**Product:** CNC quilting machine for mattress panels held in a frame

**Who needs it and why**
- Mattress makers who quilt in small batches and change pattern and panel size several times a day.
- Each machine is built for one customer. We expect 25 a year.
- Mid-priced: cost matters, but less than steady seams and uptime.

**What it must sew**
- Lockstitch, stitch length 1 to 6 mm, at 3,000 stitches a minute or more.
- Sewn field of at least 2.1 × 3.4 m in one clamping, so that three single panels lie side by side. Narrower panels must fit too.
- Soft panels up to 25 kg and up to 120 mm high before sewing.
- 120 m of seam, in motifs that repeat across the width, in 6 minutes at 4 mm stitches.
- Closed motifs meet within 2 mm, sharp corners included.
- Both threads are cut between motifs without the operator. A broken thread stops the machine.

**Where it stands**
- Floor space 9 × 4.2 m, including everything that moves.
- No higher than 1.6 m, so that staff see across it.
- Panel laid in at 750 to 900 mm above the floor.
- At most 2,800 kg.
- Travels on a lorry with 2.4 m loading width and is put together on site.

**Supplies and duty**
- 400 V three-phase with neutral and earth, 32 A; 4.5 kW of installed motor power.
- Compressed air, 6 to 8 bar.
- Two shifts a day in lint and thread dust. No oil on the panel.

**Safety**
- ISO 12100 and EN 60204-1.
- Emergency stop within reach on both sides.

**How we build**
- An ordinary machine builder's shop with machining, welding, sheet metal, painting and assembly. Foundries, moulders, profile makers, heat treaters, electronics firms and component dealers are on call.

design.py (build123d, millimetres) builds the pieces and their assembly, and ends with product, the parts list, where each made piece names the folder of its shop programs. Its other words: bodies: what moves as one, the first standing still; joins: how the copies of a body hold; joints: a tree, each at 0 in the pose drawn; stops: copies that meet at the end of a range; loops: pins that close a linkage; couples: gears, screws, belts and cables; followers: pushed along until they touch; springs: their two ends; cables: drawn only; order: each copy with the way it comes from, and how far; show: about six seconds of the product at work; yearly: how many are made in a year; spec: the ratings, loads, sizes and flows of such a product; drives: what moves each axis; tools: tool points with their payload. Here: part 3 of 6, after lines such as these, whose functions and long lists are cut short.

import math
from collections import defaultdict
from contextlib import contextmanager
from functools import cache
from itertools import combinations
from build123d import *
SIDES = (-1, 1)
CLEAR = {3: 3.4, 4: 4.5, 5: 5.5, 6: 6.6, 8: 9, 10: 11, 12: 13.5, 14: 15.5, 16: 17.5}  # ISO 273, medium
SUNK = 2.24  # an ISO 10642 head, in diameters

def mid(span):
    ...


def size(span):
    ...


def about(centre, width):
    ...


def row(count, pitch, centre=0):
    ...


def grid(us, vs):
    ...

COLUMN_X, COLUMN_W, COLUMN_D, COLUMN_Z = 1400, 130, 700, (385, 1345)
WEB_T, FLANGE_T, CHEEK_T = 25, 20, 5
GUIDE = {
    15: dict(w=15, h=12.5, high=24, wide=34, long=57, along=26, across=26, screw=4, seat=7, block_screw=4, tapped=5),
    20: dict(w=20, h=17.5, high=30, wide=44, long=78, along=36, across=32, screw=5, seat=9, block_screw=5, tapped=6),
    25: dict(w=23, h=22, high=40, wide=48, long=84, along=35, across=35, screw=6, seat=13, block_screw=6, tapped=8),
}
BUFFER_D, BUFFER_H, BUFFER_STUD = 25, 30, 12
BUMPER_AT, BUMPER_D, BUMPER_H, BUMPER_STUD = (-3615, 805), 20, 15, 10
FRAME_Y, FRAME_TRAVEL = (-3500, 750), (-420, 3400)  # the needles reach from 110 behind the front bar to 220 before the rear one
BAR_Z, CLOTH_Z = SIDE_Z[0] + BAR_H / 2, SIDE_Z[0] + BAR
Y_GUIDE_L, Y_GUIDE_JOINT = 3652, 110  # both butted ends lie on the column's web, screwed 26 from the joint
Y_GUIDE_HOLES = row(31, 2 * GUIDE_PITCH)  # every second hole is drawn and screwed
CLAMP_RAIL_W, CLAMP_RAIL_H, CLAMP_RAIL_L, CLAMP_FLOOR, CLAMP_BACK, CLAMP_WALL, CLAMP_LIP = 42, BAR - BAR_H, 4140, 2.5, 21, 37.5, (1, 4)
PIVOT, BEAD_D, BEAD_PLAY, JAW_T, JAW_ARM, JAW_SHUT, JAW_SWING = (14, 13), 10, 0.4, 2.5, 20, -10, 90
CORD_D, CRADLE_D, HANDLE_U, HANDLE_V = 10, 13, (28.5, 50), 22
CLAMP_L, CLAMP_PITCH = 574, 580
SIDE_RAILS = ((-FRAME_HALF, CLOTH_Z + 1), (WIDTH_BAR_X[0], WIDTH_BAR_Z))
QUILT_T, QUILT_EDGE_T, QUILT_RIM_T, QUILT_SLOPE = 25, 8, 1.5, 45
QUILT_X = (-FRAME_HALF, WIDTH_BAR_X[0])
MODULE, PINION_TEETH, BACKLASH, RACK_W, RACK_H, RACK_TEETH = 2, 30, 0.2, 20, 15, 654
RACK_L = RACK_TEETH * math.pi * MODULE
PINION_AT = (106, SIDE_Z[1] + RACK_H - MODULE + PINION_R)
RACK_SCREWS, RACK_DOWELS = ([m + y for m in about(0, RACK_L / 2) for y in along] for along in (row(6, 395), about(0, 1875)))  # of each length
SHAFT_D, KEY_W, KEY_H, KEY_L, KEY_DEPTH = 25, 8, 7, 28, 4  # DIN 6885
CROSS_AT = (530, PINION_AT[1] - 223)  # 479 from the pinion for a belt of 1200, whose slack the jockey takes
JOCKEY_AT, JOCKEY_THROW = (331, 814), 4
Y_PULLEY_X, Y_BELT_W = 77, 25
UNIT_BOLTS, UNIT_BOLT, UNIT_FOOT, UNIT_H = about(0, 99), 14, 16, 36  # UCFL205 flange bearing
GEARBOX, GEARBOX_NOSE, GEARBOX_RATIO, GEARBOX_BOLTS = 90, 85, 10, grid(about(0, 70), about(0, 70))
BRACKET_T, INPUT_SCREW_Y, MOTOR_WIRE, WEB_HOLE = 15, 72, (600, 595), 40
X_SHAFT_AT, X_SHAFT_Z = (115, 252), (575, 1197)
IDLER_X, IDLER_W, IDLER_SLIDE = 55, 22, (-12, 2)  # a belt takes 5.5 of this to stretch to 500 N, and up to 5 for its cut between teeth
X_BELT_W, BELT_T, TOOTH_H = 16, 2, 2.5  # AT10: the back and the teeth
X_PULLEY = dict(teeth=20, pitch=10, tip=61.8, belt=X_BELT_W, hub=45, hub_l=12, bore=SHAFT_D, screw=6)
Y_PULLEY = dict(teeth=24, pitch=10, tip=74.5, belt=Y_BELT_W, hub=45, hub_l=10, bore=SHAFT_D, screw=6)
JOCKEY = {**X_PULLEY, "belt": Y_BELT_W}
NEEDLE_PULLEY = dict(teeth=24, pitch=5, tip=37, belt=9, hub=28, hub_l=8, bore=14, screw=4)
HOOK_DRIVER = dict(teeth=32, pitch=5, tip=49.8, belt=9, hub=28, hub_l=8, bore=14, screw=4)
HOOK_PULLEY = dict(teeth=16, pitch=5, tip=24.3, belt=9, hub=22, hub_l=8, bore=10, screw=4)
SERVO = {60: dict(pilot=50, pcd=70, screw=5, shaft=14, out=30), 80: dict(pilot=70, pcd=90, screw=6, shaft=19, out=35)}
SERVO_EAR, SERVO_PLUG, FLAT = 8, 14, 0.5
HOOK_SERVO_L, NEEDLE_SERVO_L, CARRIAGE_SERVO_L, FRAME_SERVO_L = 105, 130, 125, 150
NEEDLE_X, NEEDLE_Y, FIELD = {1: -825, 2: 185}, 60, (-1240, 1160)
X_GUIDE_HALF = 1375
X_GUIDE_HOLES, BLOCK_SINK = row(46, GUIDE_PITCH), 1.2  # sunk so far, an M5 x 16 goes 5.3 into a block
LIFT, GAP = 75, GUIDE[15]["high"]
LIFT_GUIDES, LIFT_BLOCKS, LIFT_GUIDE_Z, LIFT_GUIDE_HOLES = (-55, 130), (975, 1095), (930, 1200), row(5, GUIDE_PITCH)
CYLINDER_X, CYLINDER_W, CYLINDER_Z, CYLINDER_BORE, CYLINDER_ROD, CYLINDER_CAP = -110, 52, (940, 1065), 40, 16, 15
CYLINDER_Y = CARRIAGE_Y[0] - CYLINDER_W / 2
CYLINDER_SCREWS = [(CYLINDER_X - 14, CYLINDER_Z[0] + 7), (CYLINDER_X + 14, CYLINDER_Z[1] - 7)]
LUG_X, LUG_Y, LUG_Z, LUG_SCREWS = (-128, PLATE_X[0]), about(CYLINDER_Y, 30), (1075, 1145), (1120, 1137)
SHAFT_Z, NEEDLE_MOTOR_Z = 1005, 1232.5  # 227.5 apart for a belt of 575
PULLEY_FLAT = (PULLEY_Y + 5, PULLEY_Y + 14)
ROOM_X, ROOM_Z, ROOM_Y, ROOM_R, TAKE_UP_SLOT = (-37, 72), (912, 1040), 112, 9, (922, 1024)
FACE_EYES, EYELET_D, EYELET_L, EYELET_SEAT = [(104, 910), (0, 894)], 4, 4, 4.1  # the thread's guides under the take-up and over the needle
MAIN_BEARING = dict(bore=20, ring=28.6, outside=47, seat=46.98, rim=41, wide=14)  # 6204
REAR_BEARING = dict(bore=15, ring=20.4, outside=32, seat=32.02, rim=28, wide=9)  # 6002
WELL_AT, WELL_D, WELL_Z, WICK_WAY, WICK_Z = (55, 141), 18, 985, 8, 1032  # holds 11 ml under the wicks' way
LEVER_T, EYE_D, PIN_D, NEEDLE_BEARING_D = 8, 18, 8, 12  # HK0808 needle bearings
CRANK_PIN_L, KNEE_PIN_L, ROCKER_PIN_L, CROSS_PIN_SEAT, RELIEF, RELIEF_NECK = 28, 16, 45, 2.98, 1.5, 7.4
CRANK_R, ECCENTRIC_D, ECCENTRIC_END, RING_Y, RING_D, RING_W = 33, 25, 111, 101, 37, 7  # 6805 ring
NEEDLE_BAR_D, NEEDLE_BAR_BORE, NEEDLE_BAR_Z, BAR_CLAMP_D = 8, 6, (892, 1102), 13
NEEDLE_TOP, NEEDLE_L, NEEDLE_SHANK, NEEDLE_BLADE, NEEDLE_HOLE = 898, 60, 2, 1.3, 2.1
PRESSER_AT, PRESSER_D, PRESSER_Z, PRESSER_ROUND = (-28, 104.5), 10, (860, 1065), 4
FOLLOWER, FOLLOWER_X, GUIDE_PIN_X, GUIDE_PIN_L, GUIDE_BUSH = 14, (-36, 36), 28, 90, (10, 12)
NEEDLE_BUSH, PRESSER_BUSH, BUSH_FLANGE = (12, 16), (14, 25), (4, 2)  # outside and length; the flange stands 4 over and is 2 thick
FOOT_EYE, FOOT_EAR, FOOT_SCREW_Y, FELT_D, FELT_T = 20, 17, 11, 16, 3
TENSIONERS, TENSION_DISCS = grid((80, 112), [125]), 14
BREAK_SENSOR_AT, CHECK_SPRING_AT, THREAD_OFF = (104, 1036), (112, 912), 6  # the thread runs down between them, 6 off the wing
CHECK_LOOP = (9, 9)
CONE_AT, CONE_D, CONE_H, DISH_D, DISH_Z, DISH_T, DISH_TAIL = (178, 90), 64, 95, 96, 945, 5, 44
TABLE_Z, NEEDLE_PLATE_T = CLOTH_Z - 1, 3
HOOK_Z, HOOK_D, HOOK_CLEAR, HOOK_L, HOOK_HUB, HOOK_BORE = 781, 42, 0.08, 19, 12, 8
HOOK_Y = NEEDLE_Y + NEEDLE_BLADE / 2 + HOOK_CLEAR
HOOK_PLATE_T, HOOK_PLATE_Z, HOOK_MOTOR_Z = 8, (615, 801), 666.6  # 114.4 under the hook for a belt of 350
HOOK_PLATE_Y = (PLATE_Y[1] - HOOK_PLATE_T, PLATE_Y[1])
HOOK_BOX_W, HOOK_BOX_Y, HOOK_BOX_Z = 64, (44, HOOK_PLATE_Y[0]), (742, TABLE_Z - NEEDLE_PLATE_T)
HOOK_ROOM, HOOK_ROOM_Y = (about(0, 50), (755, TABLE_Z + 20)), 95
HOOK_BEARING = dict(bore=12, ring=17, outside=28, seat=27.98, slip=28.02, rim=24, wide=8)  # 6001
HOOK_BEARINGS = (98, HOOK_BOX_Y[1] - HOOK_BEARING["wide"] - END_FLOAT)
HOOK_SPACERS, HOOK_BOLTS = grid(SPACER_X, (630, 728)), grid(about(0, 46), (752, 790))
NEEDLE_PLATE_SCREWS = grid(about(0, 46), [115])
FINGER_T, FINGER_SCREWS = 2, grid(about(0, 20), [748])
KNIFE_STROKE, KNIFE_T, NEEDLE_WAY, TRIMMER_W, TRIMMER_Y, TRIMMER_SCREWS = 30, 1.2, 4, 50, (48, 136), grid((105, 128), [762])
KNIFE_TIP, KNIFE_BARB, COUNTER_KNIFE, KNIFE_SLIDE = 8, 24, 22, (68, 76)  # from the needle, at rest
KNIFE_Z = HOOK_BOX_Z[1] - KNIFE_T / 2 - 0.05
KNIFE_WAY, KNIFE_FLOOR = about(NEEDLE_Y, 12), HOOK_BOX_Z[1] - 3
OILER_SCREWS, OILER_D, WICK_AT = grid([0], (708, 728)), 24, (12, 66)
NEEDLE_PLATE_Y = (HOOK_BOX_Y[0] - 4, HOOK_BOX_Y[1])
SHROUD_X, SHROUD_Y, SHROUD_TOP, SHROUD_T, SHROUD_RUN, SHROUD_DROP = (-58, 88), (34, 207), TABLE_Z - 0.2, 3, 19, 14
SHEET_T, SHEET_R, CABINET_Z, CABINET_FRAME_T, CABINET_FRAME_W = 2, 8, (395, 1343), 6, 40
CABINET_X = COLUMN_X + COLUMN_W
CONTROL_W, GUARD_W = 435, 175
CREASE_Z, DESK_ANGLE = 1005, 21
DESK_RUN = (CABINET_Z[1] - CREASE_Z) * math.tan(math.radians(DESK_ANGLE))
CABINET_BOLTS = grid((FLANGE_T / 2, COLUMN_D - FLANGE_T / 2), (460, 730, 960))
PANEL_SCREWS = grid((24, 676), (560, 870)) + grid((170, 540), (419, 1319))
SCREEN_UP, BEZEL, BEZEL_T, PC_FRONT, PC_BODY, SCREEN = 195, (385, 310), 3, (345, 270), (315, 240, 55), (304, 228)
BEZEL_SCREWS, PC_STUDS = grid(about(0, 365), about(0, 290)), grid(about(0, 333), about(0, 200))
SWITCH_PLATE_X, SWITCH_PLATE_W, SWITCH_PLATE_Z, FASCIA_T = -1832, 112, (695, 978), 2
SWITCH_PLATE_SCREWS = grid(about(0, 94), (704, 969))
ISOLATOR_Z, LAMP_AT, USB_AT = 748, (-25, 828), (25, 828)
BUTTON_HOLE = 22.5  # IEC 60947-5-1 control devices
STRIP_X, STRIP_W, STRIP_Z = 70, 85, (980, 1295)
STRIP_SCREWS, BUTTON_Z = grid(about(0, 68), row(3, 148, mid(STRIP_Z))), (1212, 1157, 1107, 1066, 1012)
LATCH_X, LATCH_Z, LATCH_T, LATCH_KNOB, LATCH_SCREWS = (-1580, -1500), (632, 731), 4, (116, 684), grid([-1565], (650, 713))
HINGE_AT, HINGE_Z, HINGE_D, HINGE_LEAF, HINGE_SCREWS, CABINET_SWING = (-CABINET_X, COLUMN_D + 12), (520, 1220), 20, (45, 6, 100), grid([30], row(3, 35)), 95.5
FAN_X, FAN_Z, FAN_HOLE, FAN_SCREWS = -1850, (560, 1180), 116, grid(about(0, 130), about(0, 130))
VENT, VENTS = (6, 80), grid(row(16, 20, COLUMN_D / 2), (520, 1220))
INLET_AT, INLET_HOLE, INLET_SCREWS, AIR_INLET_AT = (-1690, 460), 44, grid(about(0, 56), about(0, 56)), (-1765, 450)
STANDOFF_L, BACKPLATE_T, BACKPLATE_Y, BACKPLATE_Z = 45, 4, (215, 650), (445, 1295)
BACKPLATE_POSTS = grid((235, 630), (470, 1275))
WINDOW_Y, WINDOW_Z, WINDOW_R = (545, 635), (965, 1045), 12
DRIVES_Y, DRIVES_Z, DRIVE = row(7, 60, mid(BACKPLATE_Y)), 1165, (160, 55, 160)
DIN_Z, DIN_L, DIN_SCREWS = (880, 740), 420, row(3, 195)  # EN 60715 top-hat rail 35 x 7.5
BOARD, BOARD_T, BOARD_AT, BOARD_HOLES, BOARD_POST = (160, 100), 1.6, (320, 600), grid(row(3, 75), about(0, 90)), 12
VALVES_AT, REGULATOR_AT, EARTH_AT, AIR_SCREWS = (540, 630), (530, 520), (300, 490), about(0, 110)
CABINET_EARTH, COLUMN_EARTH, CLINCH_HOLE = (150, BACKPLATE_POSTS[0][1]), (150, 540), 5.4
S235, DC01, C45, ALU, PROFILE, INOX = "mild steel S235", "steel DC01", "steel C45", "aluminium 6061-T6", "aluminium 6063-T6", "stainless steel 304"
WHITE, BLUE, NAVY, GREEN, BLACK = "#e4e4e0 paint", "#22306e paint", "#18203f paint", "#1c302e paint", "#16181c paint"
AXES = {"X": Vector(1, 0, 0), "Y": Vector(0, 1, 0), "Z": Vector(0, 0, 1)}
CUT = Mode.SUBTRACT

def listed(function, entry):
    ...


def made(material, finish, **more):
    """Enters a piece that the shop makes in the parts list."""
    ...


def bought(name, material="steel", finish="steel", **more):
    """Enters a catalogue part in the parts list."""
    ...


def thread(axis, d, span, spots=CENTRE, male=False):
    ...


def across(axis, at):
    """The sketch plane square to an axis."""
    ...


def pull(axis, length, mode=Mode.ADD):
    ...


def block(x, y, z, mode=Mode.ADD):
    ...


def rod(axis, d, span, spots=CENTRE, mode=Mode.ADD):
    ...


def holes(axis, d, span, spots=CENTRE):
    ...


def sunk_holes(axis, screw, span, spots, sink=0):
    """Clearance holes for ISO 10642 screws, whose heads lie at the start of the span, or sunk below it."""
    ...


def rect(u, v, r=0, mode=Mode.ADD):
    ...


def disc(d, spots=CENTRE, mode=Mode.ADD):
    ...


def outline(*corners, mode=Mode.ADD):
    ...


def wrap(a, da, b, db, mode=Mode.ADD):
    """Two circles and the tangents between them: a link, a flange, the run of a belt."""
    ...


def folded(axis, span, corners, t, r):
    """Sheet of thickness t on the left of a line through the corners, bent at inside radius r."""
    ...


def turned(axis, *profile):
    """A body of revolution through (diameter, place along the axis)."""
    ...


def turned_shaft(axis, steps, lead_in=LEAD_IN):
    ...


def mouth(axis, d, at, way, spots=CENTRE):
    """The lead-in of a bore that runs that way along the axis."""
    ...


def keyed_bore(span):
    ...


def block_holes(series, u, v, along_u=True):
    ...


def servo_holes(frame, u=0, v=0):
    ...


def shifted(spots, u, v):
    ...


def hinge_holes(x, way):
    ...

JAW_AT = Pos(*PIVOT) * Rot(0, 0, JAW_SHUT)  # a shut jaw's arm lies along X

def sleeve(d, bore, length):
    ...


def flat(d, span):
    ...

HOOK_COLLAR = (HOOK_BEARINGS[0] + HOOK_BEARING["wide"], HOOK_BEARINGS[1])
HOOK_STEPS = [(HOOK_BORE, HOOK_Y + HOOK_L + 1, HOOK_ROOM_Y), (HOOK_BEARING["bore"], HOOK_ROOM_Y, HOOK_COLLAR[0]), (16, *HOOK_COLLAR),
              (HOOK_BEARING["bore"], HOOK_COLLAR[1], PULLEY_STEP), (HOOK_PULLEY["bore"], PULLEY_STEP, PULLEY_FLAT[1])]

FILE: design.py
@made(ALU, "aluminium")
def make_hook_housing():
    half, top = HOOK_BOX_W / 2, HOOK_BOX_Z[1]
    with BuildPart() as p:
        block(about(0, HOOK_BOX_W), HOOK_BOX_Y, HOOK_BOX_Z)
        with BuildSketch(across("Y", HOOK_BOX_Y[0])):
            rect(*HOOK_ROOM, ROOM_R)
        pull("Y", HOOK_ROOM_Y - HOOK_BOX_Y[0], CUT)
        block((0, half), KNIFE_WAY, (KNIFE_FLOOR, top), CUT)
        holes("Y", HOOK_BEARING["rim"], (HOOK_ROOM_Y, HOOK_BOX_Y[1]), [(0, HOOK_Z)])
        holes("Y", HOOK_BEARING["seat"], (HOOK_BEARINGS[0], HOOK_BOX_Y[1]), [(0, HOOK_Z)])
        holes("Y", HOOK_BEARING["slip"], (HOOK_COLLAR[0], HOOK_BOX_Y[1]), [(0, HOOK_Z)])
        mouth("Y", HOOK_BEARING["seat"], HOOK_BOX_Y[1], -1, [(0, HOOK_Z)])
        holes("Y", 6, (HOOK_BOX_Y[1] - 20, HOOK_BOX_Y[1]), HOOK_BOLTS)
        holes("Y", 4, (HOOK_BOX_Y[0], HOOK_BOX_Y[0] + 14), FINGER_SCREWS)
        holes("Z", 4, (top - 14, top), NEEDLE_PLATE_SCREWS)
        for s in SIDES:  # for the shroud and the trimmer
            holes("X", 4, (s * (half - 14), s * half), TRIMMER_SCREWS)
        holes("Z", 3.5, (HOOK_BOX_Z[0], HOOK_ROOM[1][0]), [WICK_AT])
    return p.part


@made("alloy steel 42CrMo4", "steel")
def make_hook_shaft():
    with BuildPart() as p:
        turned_shaft("Y", HOOK_STEPS)
        flat(HOOK_PULLEY["bore"], PULLEY_FLAT)
    return p.part


@made("stainless steel 420", "polished steel")
def make_needle_plate():
    with BuildPart() as p:
        with BuildSketch():
            rect(about(0, HOOK_BOX_W), NEEDLE_PLATE_Y, 4)
        extrude(amount=NEEDLE_PLATE_T)
        holes("Z", NEEDLE_WAY, (0, NEEDLE_PLATE_T), [(0, NEEDLE_Y)])
        sunk_holes("Z", 4, (NEEDLE_PLATE_T, 0), NEEDLE_PLATE_SCREWS)
    return p.part


@made("PA12", "grey plastic")
def make_hook_shroud():
    """Lies flush round needle plate and trimmer; its ramps lift the panel over the hook unit's edges."""
    half, low = HOOK_BOX_W / 2, SHROUD_TOP - SHROUD_DROP
    grown = lambda span, by: (span[0] - by, span[1] + by)
    with BuildPart() as p:
        for skin, mode in ((0, Mode.ADD), (SHROUD_T, CUT)):
            for z, by in ((low, SHROUD_RUN - 1.5 * skin), (SHROUD_TOP - skin, 0)):
                with BuildSketch(across("Z", z)):
                    rect(grown(SHROUD_X, by), grown(SHROUD_Y, by), 3 + by)
            loft(mode=mode)
        block((-half - 2 * SHROUD_T, -half), (95, 138), (TRIMMER_SCREWS[0][1] - 8, SHROUD_TOP - SHROUD_T))
        block((-half, half + 0.3), grown(NEEDLE_PLATE_Y, 0.3), (low, SHROUD_TOP), CUT)
        block((half, half + TRIMMER_W + 0.3), grown(TRIMMER_Y, 0.3), (low, SHROUD_TOP), CUT)
        holes("X", CLEAR[4], (-half - 2 * SHROUD_T, -half), TRIMMER_SCREWS)
    return p.part


FINGER_FOLD = [(HOOK_BOX_Y[0] + 13, HOOK_Z - 15), (HOOK_BOX_Y[0] - FINGER_T, HOOK_Z - 15), (HOOK_BOX_Y[0] - FINGER_T, FINGER_SCREWS[0][1])]


@made(INOX, "polished steel")
def make_basket_finger():
    """Its nose lies loosely in the basket's notch, so that the thread can slip past."""
    y, z = HOOK_BOX_Y[0], FINGER_SCREWS[0][1]
    with BuildPart() as p:
        folded("X", about(0, 5), FINGER_FOLD, FINGER_T, FINGER_T)
        block(about(0, 32), (y - FINGER_T, y), about(z, 12))
        holes("Y", CLEAR[4], (y - FINGER_T, y), FINGER_SCREWS)
    return p.part


# ======== Cabinets ========
DESK = Plane((-CABINET_X - CONTROL_W / 2, 0, CREASE_Z), x_dir=(1, 0, 0), z_dir=(0, -math.cos(math.radians(DESK_ANGLE)), math.sin(math.radians(DESK_ANGLE))))
SCREEN_AT = DESK.location * Pos(0, SCREEN_UP)
CONTROL_X = (-CABINET_X - CONTROL_W + SHEET_T, -CABINET_X)
DESK_FOLD = [(COLUMN_D, CABINET_Z[1]), (DESK_RUN, CABINET_Z[1]), (0, CREASE_Z), (0, CABINET_Z[0] + SHEET_T)]
SHELL_FOLD = [(0, CABINET_Z[0]), (COLUMN_D, CABINET_Z[0]), (COLUMN_D, CABINET_Z[1] - SHEET_T)]
DESK_NUTS = shifted(SWITCH_PLATE_SCREWS, SWITCH_PLATE_X, 0) + LATCH_SCREWS
BACK_NUTS = [h for z in FAN_Z for h in shifted(FAN_SCREWS, FAN_X, z)] + shifted(INLET_SCREWS, *INLET_AT)


def cabinet_section(sloped, inset):
    """The cabinet seen from its side, inset from its skin."""
    y0, y1, z0, z1, a = inset, COLUMN_D - inset, CABINET_Z[0] + inset, CABINET_Z[1] - inset, math.radians(DESK_ANGLE)
    front = [(DESK_RUN + inset * math.tan((math.pi / 2 - a) / 2), z1), (y0, CREASE_Z - inset * math.tan(a / 2))] if sloped else [(y0, z1)]
    with BuildSketch() as section:
        outline((y0, z0), (y1, z0), (y1, z1), *front)
        fillet(section.vertices().filter_by(lambda v: (v.X < y1 / 2) != (v.Y < z0 + 1)), max(SHEET_R + SHEET_T - inset, 4))
    return section.sketch


@made(DC01, BLUE)
def make_desk_shell():
    with BuildPart() as p:
        folded("X", CONTROL_X, DESK_FOLD, SHEET_T, SHEET_R)
        with BuildSketch(Plane(SCREEN_AT)):
            RectangleRounded(PC_BODY[0] + 2, PC_BODY[1] + 2, 1)
            disc(CLINCH_HOLE, BEZEL_SCREWS)
            disc(CLEAR[4], PC_STUDS)
        extrude(amount=-SHEET_T, mode=CUT)
        with BuildSketch(across("Y", 0)):
            rect(about(SWITCH_PLATE_X, 86), (ISOLATOR_Z - 36, LAMP_AT[1] + 22), 4)
        pull("Y", SHEET_T, CUT)
        holes("Y", CLINCH_HOLE, (0, SHEET_T), DESK_NUTS)
    return p.part


@made(DC01, BLUE)
def make_back_shell():
    t = (COLUMN_D - SHEET_T, COLUMN_D)
    with BuildPart() as p:
        folded("X", CONTROL_X, SHELL_FOLD, SHEET_T, SHEET_R)
        holes("Y", FAN_HOLE, t, grid([FAN_X], FAN_Z))
        holes("Y", INLET_HOLE, t, [INLET_AT])
        holes("Y", CLINCH_HOLE, t, BACK_NUTS)
        holes("Y", BUTTON_HOLE, t, [AIR_INLET_AT])
        holes("Y", CLEAR[6], t, hinge_holes(HINGE_AT[0], -1))
    return p.part


@made(DC01, BLUE)
def make_guard_shell():
    with BuildPart() as p:
        folded("X", about(0, GUARD_W - SHEET_T), SHELL_FOLD, SHEET_T, SHEET_R)
    return p.part


def cabinet_frame(sloped):
    t = about(0, CABINET_FRAME_T)
    extrude(across("X", t[0]) * cabinet_section(sloped, SHEET_T), amount=CABINET_FRAME_T)
    extrude(across("X", t[0]) * cabinet_section(sloped, SHEET_T + CABINET_FRAME_W), amount=CABINET_FRAME_T, mode=CUT)
    holes("X", 5, t, PANEL_SCREWS)


@made(S235, BLUE)
def make_desk_rim():
    with BuildPart() as p:
        cabinet_frame(True)
    return p.part


@made(S235, BLUE)
def make_desk_frame():
    with BuildPart() as p:
        cabinet_frame(True)
        for z in {z for _, z in BACKPLATE_POSTS}:
            block(about(0, CABINET_FRAME_T), (DESK_RUN if z > CREASE_Z else CABINET_FRAME_W, COLUMN_D - CABINET_FRAME_W), about(z, 28))
        holes("X", 6, about(0, CABINET_FRAME_T), [*BACKPLATE_POSTS, CABINET_EARTH])
    return p.part

@made(S235, BLUE)
def make_guard_frame():
    with BuildPart() as p:
        cabinet_frame(False)
        holes("X", CLEAR[6], about(0, CABINET_FRAME_T), CABINET_BOLTS)
    return p.part


def side_panel(sloped):
    extrude(across("X", -SHEET_T / 2) * cabinet_section(sloped, 0), amount=SHEET_T)
    holes("X", CLEAR[5], about(0, SHEET_T), PANEL_SCREWS)


@made(DC01, BLUE)
def make_desk_panel():
    with BuildPart() as p:
        side_panel(True)
    return p.part


@made(DC01, BLUE)
def make_guard_panel():
    with BuildPart() as p:
        side_panel(False)
        with BuildSketch(across("X", -SHEET_T / 2)):  # air for the right column's servo comes in below and leaves above
            with Locations(*VENTS):
                SlotOverall(VENT[1], VENT[0], rotation=90)
        pull("X", SHEET_T, CUT)
    return p.part


@made("aluminium 5052-H32", "#f4f4f0 paint")
def make_bezel():
    with BuildPart() as p:
        with BuildSketch():
            RectangleRounded(*BEZEL, 5)
            RectangleRounded(PC_FRONT[0] + 1, PC_FRONT[1] + 1, 2, mode=CUT)
        extrude(amount=BEZEL_T)
        holes("Z", CLEAR[4], (0, BEZEL_T), BEZEL_SCREWS)
    return p.part


def fascia(width, z, screws, devices):
    with BuildSketch() as plate:
        rect(about(0, width), z, 3)
        disc(CLEAR[4], screws, CUT)
        disc(BUTTON_HOLE, devices, CUT)
    extrude(across("Y", 0) * plate.sketch, amount=FASCIA_T, dir=AXES["Y"])


@made("aluminium 5052-H32", "#d4d4da paint")
def make_switch_plate():
    with BuildPart() as p:
        fascia(SWITCH_PLATE_W, SWITCH_PLATE_Z, SWITCH_PLATE_SCREWS, [(0, ISOLATOR_Z), LAMP_AT, USB_AT])
    return p.part


@made("aluminium 5052-H32", "#c4c4cc paint")
def make_button_strip():
    with BuildPart() as p:
        fascia(STRIP_W, STRIP_Z, STRIP_SCREWS, grid([0], BUTTON_Z))
    return p.part


@made(S235, "zinc steel")
def make_latch_plate():
    with BuildPart() as p:
        with BuildSketch(across("Y", -LATCH_T)):
            rect(LATCH_X, LATCH_Z, 4)
            disc(CLEAR[4], LATCH_SCREWS, CUT)
            disc(CLEAR[8], [(-COLUMN_X - LATCH_KNOB[0], LATCH_KNOB[1])], CUT)
        pull("Y", LATCH_T)
    return p.part


DRIVE_SCREWS = grid(DRIVES_Y, about(DRIVES_Z, DRIVE[2] + 16))
RAIL_SCREWS = [(mid(BACKPLATE_Y) + y, z) for z in DIN_Z for y in DIN_SCREWS]
AIR_GEAR_SCREWS = [(at[0] + y, at[1]) for at in (VALVES_AT, REGULATOR_AT) for y in AIR_SCREWS]


@made("galvanised steel DX51D", "zinc steel")
def make_backplate():
    t = (0, BACKPLATE_T)
    with BuildPart() as p:
        with BuildSketch(across("X", 0)):
            rect(BACKPLATE_Y, BACKPLATE_Z, 5)
            rect(WINDOW_Y, WINDOW_Z, WINDOW_R, CUT)
        pull("X", BACKPLATE_T)
        holes("X", CLEAR[6], t, BACKPLATE_POSTS)
        holes("X", 4, t, DRIVE_SCREWS + RAIL_SCREWS + AIR_GEAR_SCREWS)
        holes("X", 3, t, shifted(BOARD_HOLES, *BOARD_AT))
        holes("X", 6, t, [EARTH_AT])
    return p.part


@made("FR4", "green")
def make_interface_board():
    with BuildPart() as p:
        block(about(0, BOARD[0]), about(0, BOARD[1]), (0, BOARD_T))
        holes("Z", 3.2, (0, BOARD_T), BOARD_HOLES)
    return p.part


# ======== Standard fasteners ========
CAP_HEAD = {3: 5.5, 4: 7, 5: 8.5, 6: 10, 8: 13, 10: 16, 12: 18, 16: 24}
HEX_KEY = {3: 2.5, 4: 3, 5: 4, 6: 5, 8: 6, 10: 8, 12: 10, 16: 14}
SPANNER = {4: 7, 6: 10, 12: 18, 14: 21, 16: 24}
NUT_H, WASHER_T = {4: 3.2, 6: 5.2, 12: 10.8, 14: 12.8, 16: 14.8}, {5: 1, 12: 2.5}
STANDARDS = {"Cap screw": "ISO4762", "Button screw": "ISO7380", "Sunk screw": "ISO10642", "Hex bolt": "ISO4017", "Set screw": "ISO4026",
             "Nut": "ISO4032", "Washer": "ISO7089", "Dowel": "ISO2338"}


def hexagon(flats, span, mode=Mode.ADD):
    with BuildSketch() as section:
        RegularPolygon(flats / 2, 6, major_radius=False)
    extrude(across("Z", span[0]) * section.sketch, amount=size(span), mode=mode)


@cache
def make_fastener(kind, d, length=0):
    with BuildPart() as p:
        if kind == "Cap screw":
            turned("Z", (0, -length), (d, -length), (d, 0), (CAP_HEAD[d], 0), (CAP_HEAD[d], d), (0, d))
            hexagon(HEX_KEY[d], (0.45 * d, d), CUT)
        elif kind == "Button screw":
            turned("Z", (0, -length), (d, -length), (d, 0), (1.9 * d, 0), (1.9 * d, 0.1 * d), (0.8 * d, 0.55 * d), (0, 0.55 * d))
        elif kind == "Sunk screw":
            turned("Z", (0, -length), (d, -length), (d, (1 - SUNK) * d / 2), (SUNK * d, 0), (0, 0))
        elif kind == "Hex bolt":
            rod("Z", d, (-length, 0))
            hexagon(SPANNER[d], (0, 0.625 * d))
        elif kind == "Set screw":
            rod("Z", d, (-length, 0))
        elif kind == "Nut":
            hexagon(SPANNER[d], (0, NUT_H[d]))
            holes("Z", d, (0, NUT_H[d]))
        elif kind == "Washer":
            sleeve(2 * d, {5: 5.3, 12: 13}[d], WASHER_T[d])
        elif kind == "Dowel":
            rod("Z", d, (0, length))
    return p.part


def standard(name):
    return lambda f: listed(f, {"bought": name})


@standard("CLINCH M4")
def make_clinch_nut():
    with BuildPart() as p:
        turned("Z", (4, -0.9), (CLINCH_HOLE, -0.9), (CLINCH_HOLE, 0), (7.9, 0), (7.9, 2), (4, 2))
    return p.part


def hard_pin(length, tapped=0):
    with BuildPart() as p:
        turned_shaft("Z", [(PIN_D + 0.01, 0, length)], 0.3)  # m6
        if tapped:
            holes("Z", 5, (0, tapped))
    return p.part


@bought("hardened pull dowel ISO 8735 8 x 28", "bearing steel 100Cr6", threads=thread("Z", 5, (0, 9)))
def make_crank_pin():
    return hard_pin(CRANK_PIN_L, 9)


@bought("hardened dowel ISO 8734 8 x 16", "bearing steel 100Cr6")
def make_knee_pin():
    return hard_pin(KNEE_PIN_L)


@bought("hardened dowel ISO 8734 8 x 45", "bearing steel 100Cr6")
def make_rocker_pin():
    return hard_pin(ROCKER_PIN_L)


@bought("hardened dowel ISO 8734 8 x 90", "bearing steel 100Cr6")
def make_guide_pin():
    return hard_pin(GUIDE_PIN_L)


# ======== Bought guides, bearings and transmission parts ========
def guide_rail(series, length, places):
    g = GUIDE[series]
    block(about(0, length), about(0, g["w"]), (0, g["h"]))
    for s in SIDES:
        block(about(0, length), about(s * g["w"] / 2, 4), about(0.62 * g["h"], 4), CUT)
    holes("Z", CLEAR[g["screw"]], (0, g["h"]), grid(places, [0]))
    holes("Z", CAP_HEAD[g["screw"]] + 1, (g["seat"], g["h"]), grid(places, [0]))


def block_threads(series):
    g = GUIDE[series]
    return thread("Z", g["block_screw"], (g["high"], g["high"] - g["tapped"]), block_holes(series, 0, 0))


def guide_block(series):
    g = GUIDE[series]
    length = about(0, g["long"])
    block(length, about(0, g["wide"]), (4.5, g["high"]))
    block(length, about(0, g["w"] + 0.1), (0, g["h"] + 0.05), CUT)
    for s in SIDES:
        block(length, about(s * g["w"] / 2, 3.9), about(0.62 * g["h"], 3.9))
    holes("Z", g["block_screw"], (g["high"] - g["tapped"], g["high"]), block_holes(series, 0, 0))


@bought("profile rail guide size 25", grams=11700)
def make_frame_guide():
    with BuildPart() as p:
        guide_rail(25, Y_GUIDE_L, Y_GUIDE_HOLES)
    return p.part


@bought("profile rail guide size 25", grams=510, threads=block_threads(25))
def make_frame_block():
    with BuildPart() as p:
        guide_block(25)
    return p.part


@bought("profile rail guide size 20", finish="blackened steel", grams=6000)
def make_beam_guide():
    with BuildPart() as p:
        guide_rail(20, 2 * X_GUIDE_HALF, X_GUIDE_HOLES)
    return p.part


@bought("profile rail guide size 20", finish="blackened steel", grams=300, threads=block_threads(20))
def make_beam_block():
    with BuildPart() as p:
        guide_block(20)
    return p.part


@bought("profile rail guide size 15", grams=340)
def make_lift_guide():
    with BuildPart() as p:
        guide_rail(15, size(LIFT_GUIDE_Z), LIFT_GUIDE_HOLES)
    return p.part


@bought("profile rail guide size 15", grams=150, threads=block_threads(15))
def make_lift_block():
    with BuildPart() as p:
        guide_block(15)
    return p.part


@bought("rubber buffer 25 x 30 with M6 stud", "rubber", "black rubber", threads=thread("Z", 6, (0, -BUFFER_STUD), male=True))
def make_buffer():
    with BuildPart() as p:
        turned("Z", (0, -BUFFER_STUD), (6, -BUFFER_STUD), (6, 0), (BUFFER_D, 0), (BUFFER_D, BUFFER_H), (0, BUFFER_H))
    return p.part


@bought("rubber bumper 20 x 15, M6 stud", "rubber", "black rubber", grams=12, threads=thread("Z", 6, (0, -BUMPER_STUD), male=True))
def make_rail_bumper():
    """Keeps the frame off the rail while it is run onto its guides."""
    with BuildPart() as p:
        rod("Z", BUMPER_D, (0, BUMPER_H))
        fillet(p.edges().sort_by(Axis.Z)[-1], 3)
        rod("Z", 6, (-BUMPER_STUD, 0))
    return p.part


@bought("steel rack module 2, 20 x 15, two butted lengths", finish="#283048 paint", grams=8300, threads=thread("Z", 5, (0, 8), grid([0], RACK_SCREWS)))
def make_rack():
    step, slope, root = math.pi * MODULE, math.tan(math.radians(20)), RACK_H - 2.25 * MODULE
    top, foot = step / 4 - MODULE * slope, step / 4 + 1.25 * MODULE * slope
    teeth = [c for y in row(RACK_TEETH, step) for c in ((y - foot, root), (y - top, RACK_H), (y + top, RACK_H), (y + foot, root))]
    with BuildPart() as p:
        with BuildSketch(across("X", -RACK_W / 2)):
            outline((-RACK_L / 2, 0), (-RACK_L / 2, root), *teeth, (RACK_L / 2, root), (RACK_L / 2, 0))
        pull("X", RACK_W)
        holes("Z", 5, (0, 8), grid([0], RACK_SCREWS))
        holes("Z", 6, (0, 8), grid([0], RACK_DOWELS))
    return p.part


@bought("parallel key DIN 6885 A 8 x 7 x 28")
def make_key():
    with BuildPart() as p:
        with BuildSketch(across("X", SHAFT_D / 2 - KEY_DEPTH)):
            SlotOverall(KEY_L, KEY_W, rotation=90)
        pull("X", KEY_H)
    return p.part


UNIT_SCREW_Z = UNIT_H - 4.5


@bought("flange bearing UCFL205", "cast iron", "#b4b4b0 paint", grams=450)
def make_bearing_flange():
    with BuildPart() as p:
        with BuildSketch():
            for x in UNIT_BOLTS:
                wrap((0, 0), 68, (x, 0), 31)
        extrude(amount=UNIT_FOOT)
        rod("Z", 64, (UNIT_FOOT, 27))
        holes("Z", 34.2, (0, 27))
        holes("Z", 42.2, (8.95, 21.05))
        holes("Z", 16, (0, UNIT_FOOT), grid(UNIT_BOLTS, [0]))
    return p.part


@bought("flange bearing UCFL205", grams=190, threads=thread("Y", 6, (17, SHAFT_D / 2), [(0, UNIT_SCREW_Z)]))
def make_bearing_insert():
    with BuildPart() as p:
        turned("Z", (SHAFT_D, 2), (34, 2), (34, 9), (42, 9), (42, 21), (34, 21), (34, UNIT_H), (SHAFT_D, UNIT_H))
        holes("Y", 6, (0, 17), [(0, UNIT_SCREW_Z)])
    return p.part


def ring(d, bore, width):
    with BuildPart() as p:
        sleeve(d, bore, width)
    return p.part


@standard("BEARING 6204")
def make_main_inner_ring():
    return ring(MAIN_BEARING["ring"], MAIN_BEARING["bore"], MAIN_BEARING["wide"])


@standard("BEARING 6204")
def make_main_outer_ring():
    return ring(MAIN_BEARING["outside"], MAIN_BEARING["ring"] + 0.5, MAIN_BEARING["wide"])


@standard("BEARING 6002")
def make_rear_inner_ring():
    return ring(REAR_BEARING["ring"], REAR_BEARING["bore"], REAR_BEARING["wide"])


@standard("BEARING 6002")
def make_rear_outer_ring():
    return ring(REAR_BEARING["outside"], REAR_BEARING["ring"] + 0.5, REAR_BEARING["wide"])


@standard("BEARING 6001")
def make_hook_inner_ring():
    return ring(HOOK_BEARING["ring"], HOOK_BEARING["bore"], HOOK_BEARING["wide"])


@standard("BEARING 6001")
def make_hook_outer_ring():
    return ring(HOOK_BEARING["outside"], HOOK_BEARING["ring"] + 0.5, HOOK_BEARING["wide"])


@standard("BEARING 6805")
def make_eccentric_ring():  # its outer ring rolls on the follower; both rings are drawn as one
    return ring(RING_D, ECCENTRIC_D, RING_W)


@bought("needle bearing HK0808", grams=3)
def make_needle_bearing():
    return ring(NEEDLE_BEARING_D + 0.04, PIN_D + 0.03, LEVER_T)  # a drawn cup is oversize until its eye sizes it


def flanged_bush(bore, d, length):
    """The flange's underside lies on Z = 0."""
    over, t = BUSH_FLANGE
    with BuildPart() as p:
        turned("Z", (bore + 0.01, t - length), (d + 0.04, t - length), (d + 0.04, 0), (d + over, 0), (d + over, t), (bore + 0.01, t))  # s7
    return p.part


@bought("flanged sintered bronze bush 8 x 12 x 16", "sintered bronze", "bronze")
def make_needle_bush():
    return flanged_bush(NEEDLE_BAR_D, *NEEDLE_BUSH)


@bought("flanged sintered bronze bush 10 x 14 x 25", "sintered bronze", "bronze")
def make_presser_bush():
    return flanged_bush(PRESSER_D, *PRESSER_BUSH)


@bought("sintered bronze bush 8 x 10 x 12", "sintered bronze", "bronze")
def make_guide_bush():
    return ring(GUIDE_BUSH[0] + 0.04, PIN_D + 0.07, GUIDE_BUSH[1])


@bought("oil felt 12 x 16 x 3", "felt", "#d8d0b8 plastic", grams=1)
def make_oil_felt():  # takes oil from a wick and gives it to the porous bush
    return ring(FELT_D, NEEDLE_BUSH[0] - 0.3, FELT_T)


@bought("push-in filler plug with vent for a hole of 18", "rubber NBR", "black rubber")
def make_filler_plug():
    with BuildPart() as p:
        turned("Z", (0, -8), (WELL_D + 0.4, -8), (WELL_D + 0.4, 0), (22, 0), (22, 3), (0, 3))
    return p.part


@bought("flanged ceramic thread eyelet 2 x 4 x 4", "ceramic", "#e8c8c8 plastic", grams=0.2)
def make_eyelet():
    with BuildPart() as p:
        turned("Z", (2.8, -EYELET_L), (EYELET_D, -EYELET_L), (EYELET_D, 0), (6, 0), (6, 1), (3.2, 1), (2, 0), (2, 0.8 - EYELET_L))
    return p.part


def hub_screw(w):
    """Axis and place of a pulley's set screw: beside the key, or on the shaft's flat."""
    return "Y" if w["bore"] == SHAFT_D else "X", w["belt"] / 2 + 2 + w["hub_l"] / 2


def pulley_thread(w):
    axis, z = hub_screw(w)
    return thread(axis, w["screw"], (w["hub"] / 2, w["bore"] / 2), [(0, z)])


def toothed_rim(w):
    half = w["belt"] / 2 + 1
    with BuildSketch() as teeth:
        Circle(w["tip"] / 2)
        with PolarLocations(w["tip"] / 2, w["teeth"]):
            Rectangle(0.5 * w["pitch"], 0.55 * w["pitch"], mode=CUT)
    extrude(across("Z", -half) * teeth.sketch, amount=2 * half)
    for s in SIDES:
        rod("Z", w["tip"] + 5, (s * half, s * (half + 1)))


def pulley(w):
    (axis, z), end = hub_screw(w), w["belt"] / 2 + 2
    span = (-end, end + w["hub_l"])
    with BuildPart() as p:
        toothed_rim(w)
        rod("Z", w["hub"], (end, span[1]))
        keyed_bore(span) if w["bore"] == SHAFT_D else holes("Z", w["bore"], span)
        holes(axis, w["screw"], (0, w["hub"] / 2), [(0, z)])
    return p.part


@bought("timing pulley AT10, 20 teeth, bore 25 with keyway", ALU, "aluminium", threads=pulley_thread(X_PULLEY))
def make_carriage_pulley():
    return pulley(X_PULLEY)


@bought("timing pulley AT10, 24 teeth, bore 25 with keyway", ALU, "aluminium", threads=pulley_thread(Y_PULLEY))
def make_frame_pulley():
    return pulley(Y_PULLEY)


@bought("timing pulley HTD 5M, 24 teeth, bore 14", ALU, "aluminium", threads=pulley_thread(NEEDLE_PULLEY))
def make_needle_pulley():
    return pulley(NEEDLE_PULLEY)


@bought("timing pulley HTD 5M, 32 teeth, bore 14", ALU, "aluminium", threads=pulley_thread(HOOK_DRIVER))
def make_hook_motor_pulley():
    return pulley(HOOK_DRIVER)


@bought("timing pulley HTD 5M, 16 teeth, bore 10", ALU, "aluminium", threads=pulley_thread(HOOK_PULLEY))
def make_hook_pulley():
    return pulley(HOOK_PULLEY)


@bought("toothed idler AT10, 20 teeth, on ball bearings", ALU, "aluminium")
def make_idler():
    with BuildPart() as p:
        toothed_rim(X_PULLEY)
        holes("Z", 20.2, about(0, IDLER_W))
        holes("Z", 30.2, about(0, 14.1))
    return p.part


@bought("toothed idler AT10, 20 teeth, on ball bearings")
def make_idler_hub():
    with BuildPart() as p:
        rod("Z", 20, about(0, IDLER_W))
        rod("Z", 30, about(0, 14))
        holes("Z", 12.1, about(0, IDLER_W))
    return p.part


JOCKEY_NAME, JOCKEY_HALF = "tensioning idler AT10, 20 teeth, on ball bearings and an eccentric stand-off", Y_BELT_W / 2 + 3


@bought(JOCKEY_NAME, ALU, "aluminium")
def make_jockey():
    with BuildPart() as p:
        toothed_rim(JOCKEY)
        holes("Z", 30.2, about(0, 2 * JOCKEY_HALF))
        holes("Z", 40.2, about(0, 20.1))
    return p.part


@bought(JOCKEY_NAME)
def make_jockey_hub():
    """A spanner on its hexagon turns it about the bolt, which then clamps it."""
    with BuildPart() as p:
        hexagon(32, (WEB_T - Y_PULLEY_X, -JOCKEY_HALF))
        rod("Z", 30, about(0, 2 * JOCKEY_HALF))
        rod("Z", 40, about(0, 20))
        holes("Z", 10.1, (WEB_T - Y_PULLEY_X, JOCKEY_HALF), [(JOCKEY_THROW, 0)])
    return p.part


def belt(axis, thick, *wheels):
    """The back of a toothed belt round wheels, each a centre and a pulley; its teeth are left out."""
    width = wheels[0][1]["belt"]
    with BuildPart() as p:
        with BuildSketch(across(axis, -width / 2)):
            for grow, mode in ((2 * thick, Mode.ADD), (0, CUT)):
                for (a, first), (b, second) in combinations(wheels, 2):
                    wrap(a, first["tip"] + grow, b, second["tip"] + grow, mode)
        pull(axis, width)
    return p.part


@bought("steel-cord toothed belt AT10 x 16", "TPU", "black rubber", grams=600)
def make_carriage_belt():  # an open length whose ends butt in the belt clamp, drawn closed
    return belt("Z", BELT_T, ((-COLUMN_X - IDLER_X, 0), X_PULLEY), ((COLUMN_X + X_SHAFT_AT[0], 0), X_PULLEY))


@bought("steel-cord toothed belt AT10 x 25, 1200 long", "TPU", "black rubber", grams=190)
def make_frame_belt():
    return belt("X", BELT_T, (PINION_AT, Y_PULLEY), (CROSS_AT, Y_PULLEY), (JOCKEY_AT, JOCKEY))


@bought("toothed belt HTD 575-5M-9", "rubber", "black rubber", grams=20)
def make_needle_belt():
    return belt("Y", 1.7, ((0, SHAFT_Z), NEEDLE_PULLEY), ((0, NEEDLE_MOTOR_Z), NEEDLE_PULLEY))


@bought("toothed belt HTD 350-5M-9", "rubber", "black rubber", grams=12)
def make_hook_belt():
    return belt("Y", 1.7, ((0, HOOK_Z), HOOK_PULLEY), ((0, HOOK_MOTOR_Z), HOOK_DRIVER))


# ======== Bought drives ========
def servo_plugs(frame, length):
    """The mouths of the power and the encoder plug."""
    return [(frame / 2 + SERVO_PLUG, 0, z - length) for z in (50, 15)]


def servo_case(frame, length):
    m, corner = SERVO[frame], servo_holes(frame)[-1][0] - SERVO[frame]["screw"] - 1
    with BuildPart() as p:
        with BuildSketch(across("Z", -length)):
            Rectangle(frame, frame)
            with GridLocations(2 * corner + frame, 2 * corner + frame, 2, 2):
                Rectangle(frame, frame, mode=CUT)
        extrude(amount=length)
        block(about(0, frame), about(0, frame), (-SERVO_EAR, 0))
        rod("Z", m["pilot"], (0, 3))
        rod("X", 18, (frame / 2, frame / 2 + SERVO_PLUG), [plug[1:] for plug in servo_plugs(frame, length)])
        holes("Z", CLEAR[m["screw"]], (-SERVO_EAR, 0), servo_holes(frame))
        holes("Z", m["shaft"] + 0.1, (20 - length, 3))
        holes("Z", frame / 2 + 0.6, (39.95 - length, -14.95))
    return p.part


def servo_rotor(frame, length):
    d, out = SERVO[frame]["shaft"], SERVO[frame]["out"]
    with BuildPart() as p:
        rod("Z", d, (21 - length, out))
        rod("Z", frame / 2, (40 - length, -15))
        if frame == 60:
            block((d / 2 - FLAT, d), about(0, d), (6, out), CUT)
        else:
            block((0, d / 2 + 2.5), about(0, 6), (8, out - 2))  # the key
    return p.part


HOOK_SERVO = "AC servo motor 230 V 400 W, 1.27 N m to 3000 rpm, 5000 rpm at most, 17-bit absolute encoder"
NEEDLE_SERVO = "AC servo motor 230 V 600 W, 1.9 N m to 3000 rpm, 5000 rpm at most, 17-bit absolute encoder"
CARRIAGE_SERVO = "AC servo motor 230 V 750 W, 2.4 N m, 3000 rpm, 17-bit absolute encoder"
FRAME_SERVO = "AC servo motor 230 V 1000 W, 3.2 N m, 3000 rpm, 17-bit absolute encoder"
REDUCER = "right-angle gearbox 10:1, hollow shaft 25"


@bought(HOOK_SERVO, ALU, BLACK, grams=950)
def make_hook_motor():
    return servo_case(60, HOOK_SERVO_L)


@bought(HOOK_SERVO, grams=350)
def make_hook_rotor():
    return servo_rotor(60, HOOK_SERVO_L)


@bought(NEEDLE_SERVO, ALU, BLACK, grams=1300)
def make_needle_motor():
    return servo_case(60, NEEDLE_SERVO_L)


@bought(NEEDLE_SERVO, grams=500)
def make_needle_rotor():
    return servo_rotor(60, NEEDLE_SERVO_L)


@bought(CARRIAGE_SERVO, ALU, BLACK, grams=2000)
def make_carriage_motor():
    return servo_case(80, CARRIAGE_SERVO_L)


@bought(CARRIAGE_SERVO, grams=800)
def make_carriage_rotor():
    return servo_rotor(80, CARRIAGE_SERVO_L)


@bought(FRAME_SERVO, ALU, BLACK, grams=2600)
def make_frame_motor():
    return servo_case(80, FRAME_SERVO_L)


@bought(FRAME_SERVO, grams=1000)
def make_frame_rotor():
    return servo_rotor(80, FRAME_SERVO_L)


@bought(REDUCER, ALU, "#8c9096 paint", grams=3600, threads=thread("Z", 8, (GEARBOX / 2, GEARBOX / 2 - 18), GEARBOX_BOLTS) + thread("Y", 6, (GEARBOX_NOSE, GEARBOX_NOSE - 15), servo_holes(80)))
def make_gearbox():
    """The output lies along Z, the input along Y."""
    side = about(0, GEARBOX)
    with BuildPart() as p:
        block(side, side, side)
        block(about(0, 80), (side[1], GEARBOX_NOSE), about(0, 80))
        holes("Z", 42.1, side)
        holes("Z", 50.4, about(0, 40.1))
        holes("Y", 32.1, (0, GEARBOX_NOSE))
        holes("Y", 38.4, (54.95, 65.05))
        holes("Y", SERVO[80]["pilot"], (GEARBOX_NOSE - 3.5, GEARBOX_NOSE))
        holes("Z", 8, (side[1] - 18, side[1]), GEARBOX_BOLTS)
        holes("Y", 6, (GEARBOX_NOSE - 15, GEARBOX_NOSE), servo_holes(80))
        holes("Z", 8, (0, side[1]), [(0, INPUT_SCREW_Y)])  # the key's way to the input's set screw
    return p.part


@bought(REDUCER, grams=1100)
def make_gearbox_output():
    with BuildPart() as p:
        rod("Z", 42, about(0, GEARBOX - 2))
        rod("Z", 50, about(0, 40))
        keyed_bore(about(0, GEARBOX))
    return p.part


@bought(REDUCER, grams=400, threads=thread("Z", 5, (16, SERVO[80]["shaft"] / 2), [(0, INPUT_SCREW_Y)]))
def make_gearbox_input():
    d, socket = SERVO[80]["shaft"], (GEARBOX_NOSE - SERVO[80]["out"], GEARBOX_NOSE)
    with BuildPart() as p:
        rod("Y", 32, (25.3, GEARBOX_NOSE - 5))
        rod("Y", 38, (55, 65))
        holes("Y", d, socket)
        block(about(0, 6), socket, (-d / 2 - 2.8, 0), CUT)
        holes("Z", 5, (0, 16), [(0, INPUT_SCREW_Y)])
    return p.part


CYLINDER = "free-mount air cylinder 40 x 75, 6 to 8 bar, with pilot check valve"  # it also holds the head down: 800 N with its weight, against a shake of 320 N
PISTON_Z = (CYLINDER_Z[0] + CYLINDER_CAP, CYLINDER_Z[1] - CYLINDER_CAP - LIFT)
CYLINDER_PORTS = (CYLINDER_Z[0] + 20, CYLINDER_Z[1] - 20)


@bought(CYLINDER, ALU, "aluminium", grams=600)
def make_lift_cylinder():
    at = [(CYLINDER_X, CYLINDER_Y)]
    with BuildPart() as p:
        with BuildSketch(across("Z", CYLINDER_Z[0])):
            rect(about(CYLINDER_X, CYLINDER_W), about(CYLINDER_Y, CYLINDER_W), 3)
        pull("Z", size(CYLINDER_Z))
        holes("Z", CYLINDER_BORE, (PISTON_Z[0], PISTON_Z[1] + LIFT), at)
        holes("Z", CYLINDER_ROD + 0.1, (PISTON_Z[0], CYLINDER_Z[1]), at)
        holes("Y", CLEAR[5], about(CYLINDER_Y, CYLINDER_W), CYLINDER_SCREWS)
    return p.part


@bought(CYLINDER, finish="chrome", grams=250, threads=thread("Z", 12, (LUG_Z[0], LUG_Z[0] + 16), [(CYLINDER_X, CYLINDER_Y)], male=True))
def make_lift_piston():
    at = [(CYLINDER_X, CYLINDER_Y)]
    with BuildPart() as p:
        rod("Z", CYLINDER_BORE - 0.1, PISTON_Z, at)
        rod("Z", CYLINDER_ROD, (PISTON_Z[1], LUG_Z[0]), at)
        rod("Z", 12, (LUG_Z[0], LUG_Z[0] + 16), at)
    return p.part


# ======== Bought sewing parts ========
HOOK = "lockstitch rotary hook, size U, with basket, bobbin case and bobbin"
HOOK_BACK, HOOK_SCREW_Y = HOOK_Y + HOOK_L, HOOK_Y + HOOK_L + HOOK_HUB / 2
TRIMMER = "air cylinder 12 x 30 with thread catcher, counter knife and bobbin thread clamp, spring return"
TENSIONER = "disc thread tensioner with M6 stud and release solenoid 24 V 2 W"


def needle_way():
    block(about(0, 5), (NEEDLE_Y - 1.5, NEEDLE_Y + 1.5), (3, HOOK_D), CUT)


@bought(HOOK, finish="polished steel", grams=45, threads=thread("Z", 4, (8, HOOK_BORE / 2), [(0, HOOK_SCREW_Y)]))
def make_hook():
    end = HOOK_BACK + HOOK_HUB
    with BuildPart() as p:
        turned("Y", (36.2, HOOK_Y), (HOOK_D, HOOK_Y), (HOOK_D, HOOK_BACK), (16, HOOK_BACK), (16, end), (HOOK_BORE, end), (HOOK_BORE, HOOK_BACK - 2), (36.2, HOOK_BACK - 2),
               (36.2, 66), (39, 66), (39, 64), (36.2, 64))
        with BuildSketch(across("Y", HOOK_Y)):  # the gap ahead of the beak
            outline((-2, 12), (20, 12), (16, 24), (-2, 24))
        pull("Y", 2.8, CUT)
        holes("Y", 9, (HOOK_BACK - 2, HOOK_BACK), grid(about(0, 26), [0]))
        holes("Z", 4, (0, 8), [(0, HOOK_SCREW_Y)])
    return p.part


@bought(HOOK, finish="polished steel", grams=20)
def make_hook_basket():
    with BuildPart() as p:
        turned("Y", (29, 54), (36, 54), (36, 64.05), (38.8, 64.05), (38.8, 65.95), (36, 65.95), (36, 77), (0, 77), (0, 55), (5, 55), (5, 75), (29, 75))
        needle_way()
        block(about(0, 6), (54, 58), (-HOOK_D, -12), CUT)
    return p.part


@bought(HOOK, finish="polished steel", grams=14)
def make_bobbin_case():
    with BuildPart() as p:
        turned("Y", (5, 55), (29, 55), (29, 75), (26.4, 75), (26.4, 63), (5, 63))
        needle_way()
        block((-12, 12), (53.5, 55), (3, 8))  # the latch
    return p.part


@bought(HOOK, ALU, "aluminium", grams=5)
def make_bobbin():
    with BuildPart() as p:
        turned("Y", (5, 63.2), (26, 63.2), (26, 64), (22, 64), (22, 74), (26, 74), (26, 74.8), (5, 74.8))
    return p.part


@bought("sewing needle system 794, size 130", grams=1)
def make_needle():
    with BuildPart() as p:
        turned("Z", (0, -NEEDLE_L), (NEEDLE_BLADE, 4 - NEEDLE_L), (NEEDLE_BLADE, -21), (NEEDLE_SHANK, -18), (NEEDLE_SHANK, -0.7), (0, 0))
        holes("Y", 0.5, about(0, NEEDLE_SHANK), [(0, 5 - NEEDLE_L)])
    return p.part


@bought(TRIMMER, ALU, "aluminium", grams=340)
def make_trimmer():
    """The hardened tongue under the catcher is the counter knife; the bobbin thread's end stays nipped between the two."""
    x, way, under = HOOK_BOX_W / 2, about(NEEDLE_Y, 10.1), KNIFE_Z - KNIFE_T / 2 - 0.05
    with BuildPart() as p:
        block((x, x + TRIMMER_W), TRIMMER_Y, (754, TABLE_Z - 1))
        block((x, KNIFE_SLIDE[1]), way, about(KNIFE_Z, KNIFE_T + 0.1), CUT)
        block((KNIFE_SLIDE[0] - KNIFE_STROKE, KNIFE_SLIDE[1]), way, (789.95, KNIFE_Z), CUT)
        with BuildSketch(across("Y", NEEDLE_Y - 5)):
            outline((COUNTER_KNIFE, under), (COUNTER_KNIFE + 3, KNIFE_FLOOR + 0.2), (x, KNIFE_FLOOR + 0.2), (x, under))
        pull("Y", 10)
        holes("X", CLEAR[4], (x, x + TRIMMER_W), TRIMMER_SCREWS)
    return p.part


@bought(TRIMMER, finish="polished steel", grams=16)
def make_trimmer_knife():
    """Its point parts the last needle loop. On the way back its barb draws the loop's cloth leg and the bobbin thread onto the counter knife."""
    (y0, y1), z = about(NEEDLE_Y, 10), about(KNIFE_Z, KNIFE_T)
    with BuildPart() as p:
        with BuildSketch(across("Z", z[0])):
            outline((KNIFE_TIP, NEEDLE_Y), (KNIFE_TIP + 10, y0), (KNIFE_BARB, y0), (COUNTER_KNIFE - 1, NEEDLE_Y - 1), (KNIFE_STROKE + 2, NEEDLE_Y + 1), (KNIFE_STROKE + 8, y0),
                    (KNIFE_SLIDE[1], y0), (KNIFE_SLIDE[1], y1), (KNIFE_TIP + 10, y1))
        extrude(amount=KNIFE_T)
        block(KNIFE_SLIDE, (y0, y1), (790, z[0]))
    return p.part


@bought("wick oiler 30 ml for the hook race", "PC", "clear", grams=50)
def make_hook_oiler():
    y = (HOOK_PLATE_Y[0] - OILER_D, HOOK_PLATE_Y[0])
    with BuildPart() as p:
        block(about(0, 56), y, (700, 738))
        holes("Y", CLEAR[4], y, OILER_SCREWS)
    return p.part


@bought(TENSIONER, finish="blackened steel", grams=70, threads=thread("Z", 6, (0, -10), male=True))
def make_tensioner():
    with BuildPart() as p:
        turned("Z", (0, -10), (6, -10), (6, 0), (24, 0), (24, 11), (28, 12), (20, TENSION_DISCS), (28, 16), (24, 17), (16, 26), (0, 26))
    return p.part


@bought(TENSIONER, "ABS", "#c8565a plastic", grams=4)
def make_tension_nut():
    with BuildPart() as p:
        turned("Z", (0, 26), (20, 26), (20, 31), (16, 33), (0, 33))
    return p.part


@bought("optical thread break sensor 24 V with M6 stud", "ABS", "black plastic", grams=20, threads=thread("Z", 6, (0, -8), male=True))
def make_break_sensor():
    with BuildPart() as p:
        turned("Z", (0, -8), (6, -8), (6, 0), (18, 0), (18, THREAD_OFF - 2), (8, THREAD_OFF - 2), (8, THREAD_OFF + 2), (18, THREAD_OFF + 2), (18, 22), (0, 22))
    return p.part

@bought("thread check spring on a hardened guide post with M6 stud", finish="chrome", grams=18, threads=thread("Z", 6, (0, -8), male=True))
def make_check_spring():
    """The thread turns round the post's groove and rises through the spring's loop, which yields 8."""
    loop = (*CHECK_LOOP, THREAD_OFF + 4)
    with BuildPart() as p:
        turned("Z", (0, -8), (6, -8), (6, 0), (16, 0), (16, THREAD_OFF - 2), (10, THREAD_OFF), (14, THREAD_OFF + 2), (14, 14), (0, 14))
        with Locations(Plane(loop, z_dir=AXES["Y"])):
            Torus(2, 0.4)
        rod("Y", 0.8, (0, loop[1]), [(loop[0] - 2, loop[2])])
    return p.part


@bought("spool pin 10 x 90 with M5 stud", threads=thread("Z", 5, (0, -DISH_T), male=True))
def make_spool_pin():
    with BuildPart() as p:
        turned("Z", (0, -DISH_T), (5, -DISH_T), (5, 0), (10, 0), (10, 88), (6, 90), (0, 90))
    return p.part


@bought("cone of polyester thread", "PP", "#3c8a3c plastic", grams=15, prop=True)
def make_cone_core():
    with BuildPart() as p:
        turned("Z", (10.4, 0), (40, 0), (24, CONE_H + 16), (10.4, CONE_H + 16))
    return p.part


@bought("cone of polyester thread", "PET", "white plastic", grams=190, prop=True)
def make_thread_cone():
    core = lambda z: 40 - 16 * z / (CONE_H + 16)
    with BuildPart() as p:
        turned("Z", (core(3), 3), (CONE_D + 2, 6), (CONE_D - 6, CONE_H - 3), (core(CONE_H + 2), CONE_H + 2))
    return p.part


def quilt_rim(axis, span, back, inward, z):
    """The bare ticking along one edge, which hangs over a clamp rail's wall."""
    face, top, t, far = CLAMP_WALL - CLAMP_LIP[0], CLAMP_RAIL_H, QUILT_RIM_T, HANDLE_U[1] + 30
    seam = min(top, CLOTH_Z + QUILT_EDGE_T - z)
    corners = [(face, 5), (face, top), (CLAMP_RAIL_W, top), (far, seam), (far, seam + t), (CLAMP_RAIL_W, top + t), (face - t, top + t), (face - t, 5)]
    with BuildSketch() as section:
        outline(*[(back + inward * u, z + v) for u, v in corners])
    extrude(across(axis, span[0]) * section.sketch, amount=size(span), dir=AXES[axis])


@bought("sponge rubber cord 10", "rubber EPDM", "black rubber", grams=23)
def make_clamp_cord():
    """Squeezed 2 to 3 by the wall and the ticking, it presses with about 125 N; 40 N on the handle shut it."""
    with BuildPart() as p:
        rod("X", CORD_D, about(0, CLAMP_L), [tuple((JAW_AT * Pos(JAW_ARM, 0)).position)[:2]])
    return p.part


@bought("mattress panel: ticking over 25 mm fibre", "foam", "#e6e6ee plastic", grams=9000, prop=True)
def make_quilt():
    inset = HANDLE_U[1] + 4
    x, y = (QUILT_X[0] + inset, QUILT_X[1] - inset), (FRAME_Y[0] + inset, FRAME_Y[1] - inset)
    edge, top = CLOTH_Z + QUILT_EDGE_T, CLOTH_Z + QUILT_T
    border_x, border_y, wreaths = (-1010, 760), (-3100, -60), grid([-125], (-2340, -820))
    with BuildPart() as p:
        for z, inset in ((edge, 0), (top, QUILT_SLOPE)):
            with BuildSketch(across("Z", z)):
                rect((x[0] + inset, x[1] - inset), (y[0] + inset, y[1] - inset))
        loft()
        block(x, y, (CLOTH_Z, edge))
        for s, (at, z) in zip(SIDES, SIDE_RAILS):
            quilt_rim("Y", y, at, -s, z)
        for end, at in zip(SIDES, FRAME_Y):
            quilt_rim("X", x, at, -end, CLOTH_Z - CLAMP_RAIL_H)
        with BuildSketch(across("Z", top)):  # the seams that are sewn already
            for inset in (0, 150):
                rect((border_x[0] + inset, border_x[1] - inset), (border_y[0] + inset, border_y[1] - inset))
                rect((border_x[0] + inset + 10, border_x[1] - inset - 10), (border_y[0] + inset + 10, border_y[1] - inset - 10), mode=CUT)
            for d in (640, 250):
                disc(d, wreaths)
                disc(d - 20, wreaths, CUT)
            with Locations(*wreaths):
                for radius, count, lean in ((425, 26, 35), (225, 16, -35)):
                    with PolarLocations(radius, count):
                        SlotOverall(radius / 2.4, 12, rotation=lean)
            with Locations(*grid(about(mid(border_x), size(border_x) - 160), row(24, 120, mid(border_y))), *grid(row(12, 120, mid(border_x)), about(mid(border_y), size(border_y) - 160))):
                SlotOverall(120, 12, rotation=45)
        extrude(amount=-5, mode=CUT)
    return p.part


# ======== Bought fittings ========
@bought("lifting eye DIN 580 M20", finish="#d8d2a8 paint", grams=450, threads=thread("Z", 20, (0, -30), male=True))
def make_lifting_eye():
    with BuildPart() as p:
        turned("Z", (0, -30), (20, -30), (20, 0), (40, 0), (40, 6), (30, 14), (0, 14))
        with Locations(Plane((0, 0, 37), z_dir=(0, 1, 0))):
            Torus(27, 8)
    return p.part


@bought("levelling foot 72 with M16 stud", finish="blackened steel", grams=380, threads=thread("Z", 16, (24, 110), male=True))
def make_levelling_foot():
    with BuildPart() as p:
        turned("Z", (0, 0), (72, 0), (72, 9), (60, 15), (26, 19), (26, 24), (16, 24), (16, 110), (0, 110))
    return p.part


def grommet(hole, bore, length):
    with BuildPart() as p:
        turned("Z", (bore, -length), (hole, -length), (hole, 0), (hole + 8, 0), (hole + 8, 3), (bore, 3))
    return p.part


@bought("push-in cable grommet for a hole of 40, bore 30", "rubber", "black rubber")
def make_grommet():
    return grommet(WEB_HOLE, 30, WEB_T)


@bought("push-in cable grommet for a hole of 40, bore 20", "rubber", "black rubber")
def make_small_grommet():
    return grommet(WEB_HOLE, 20, WEB_T)
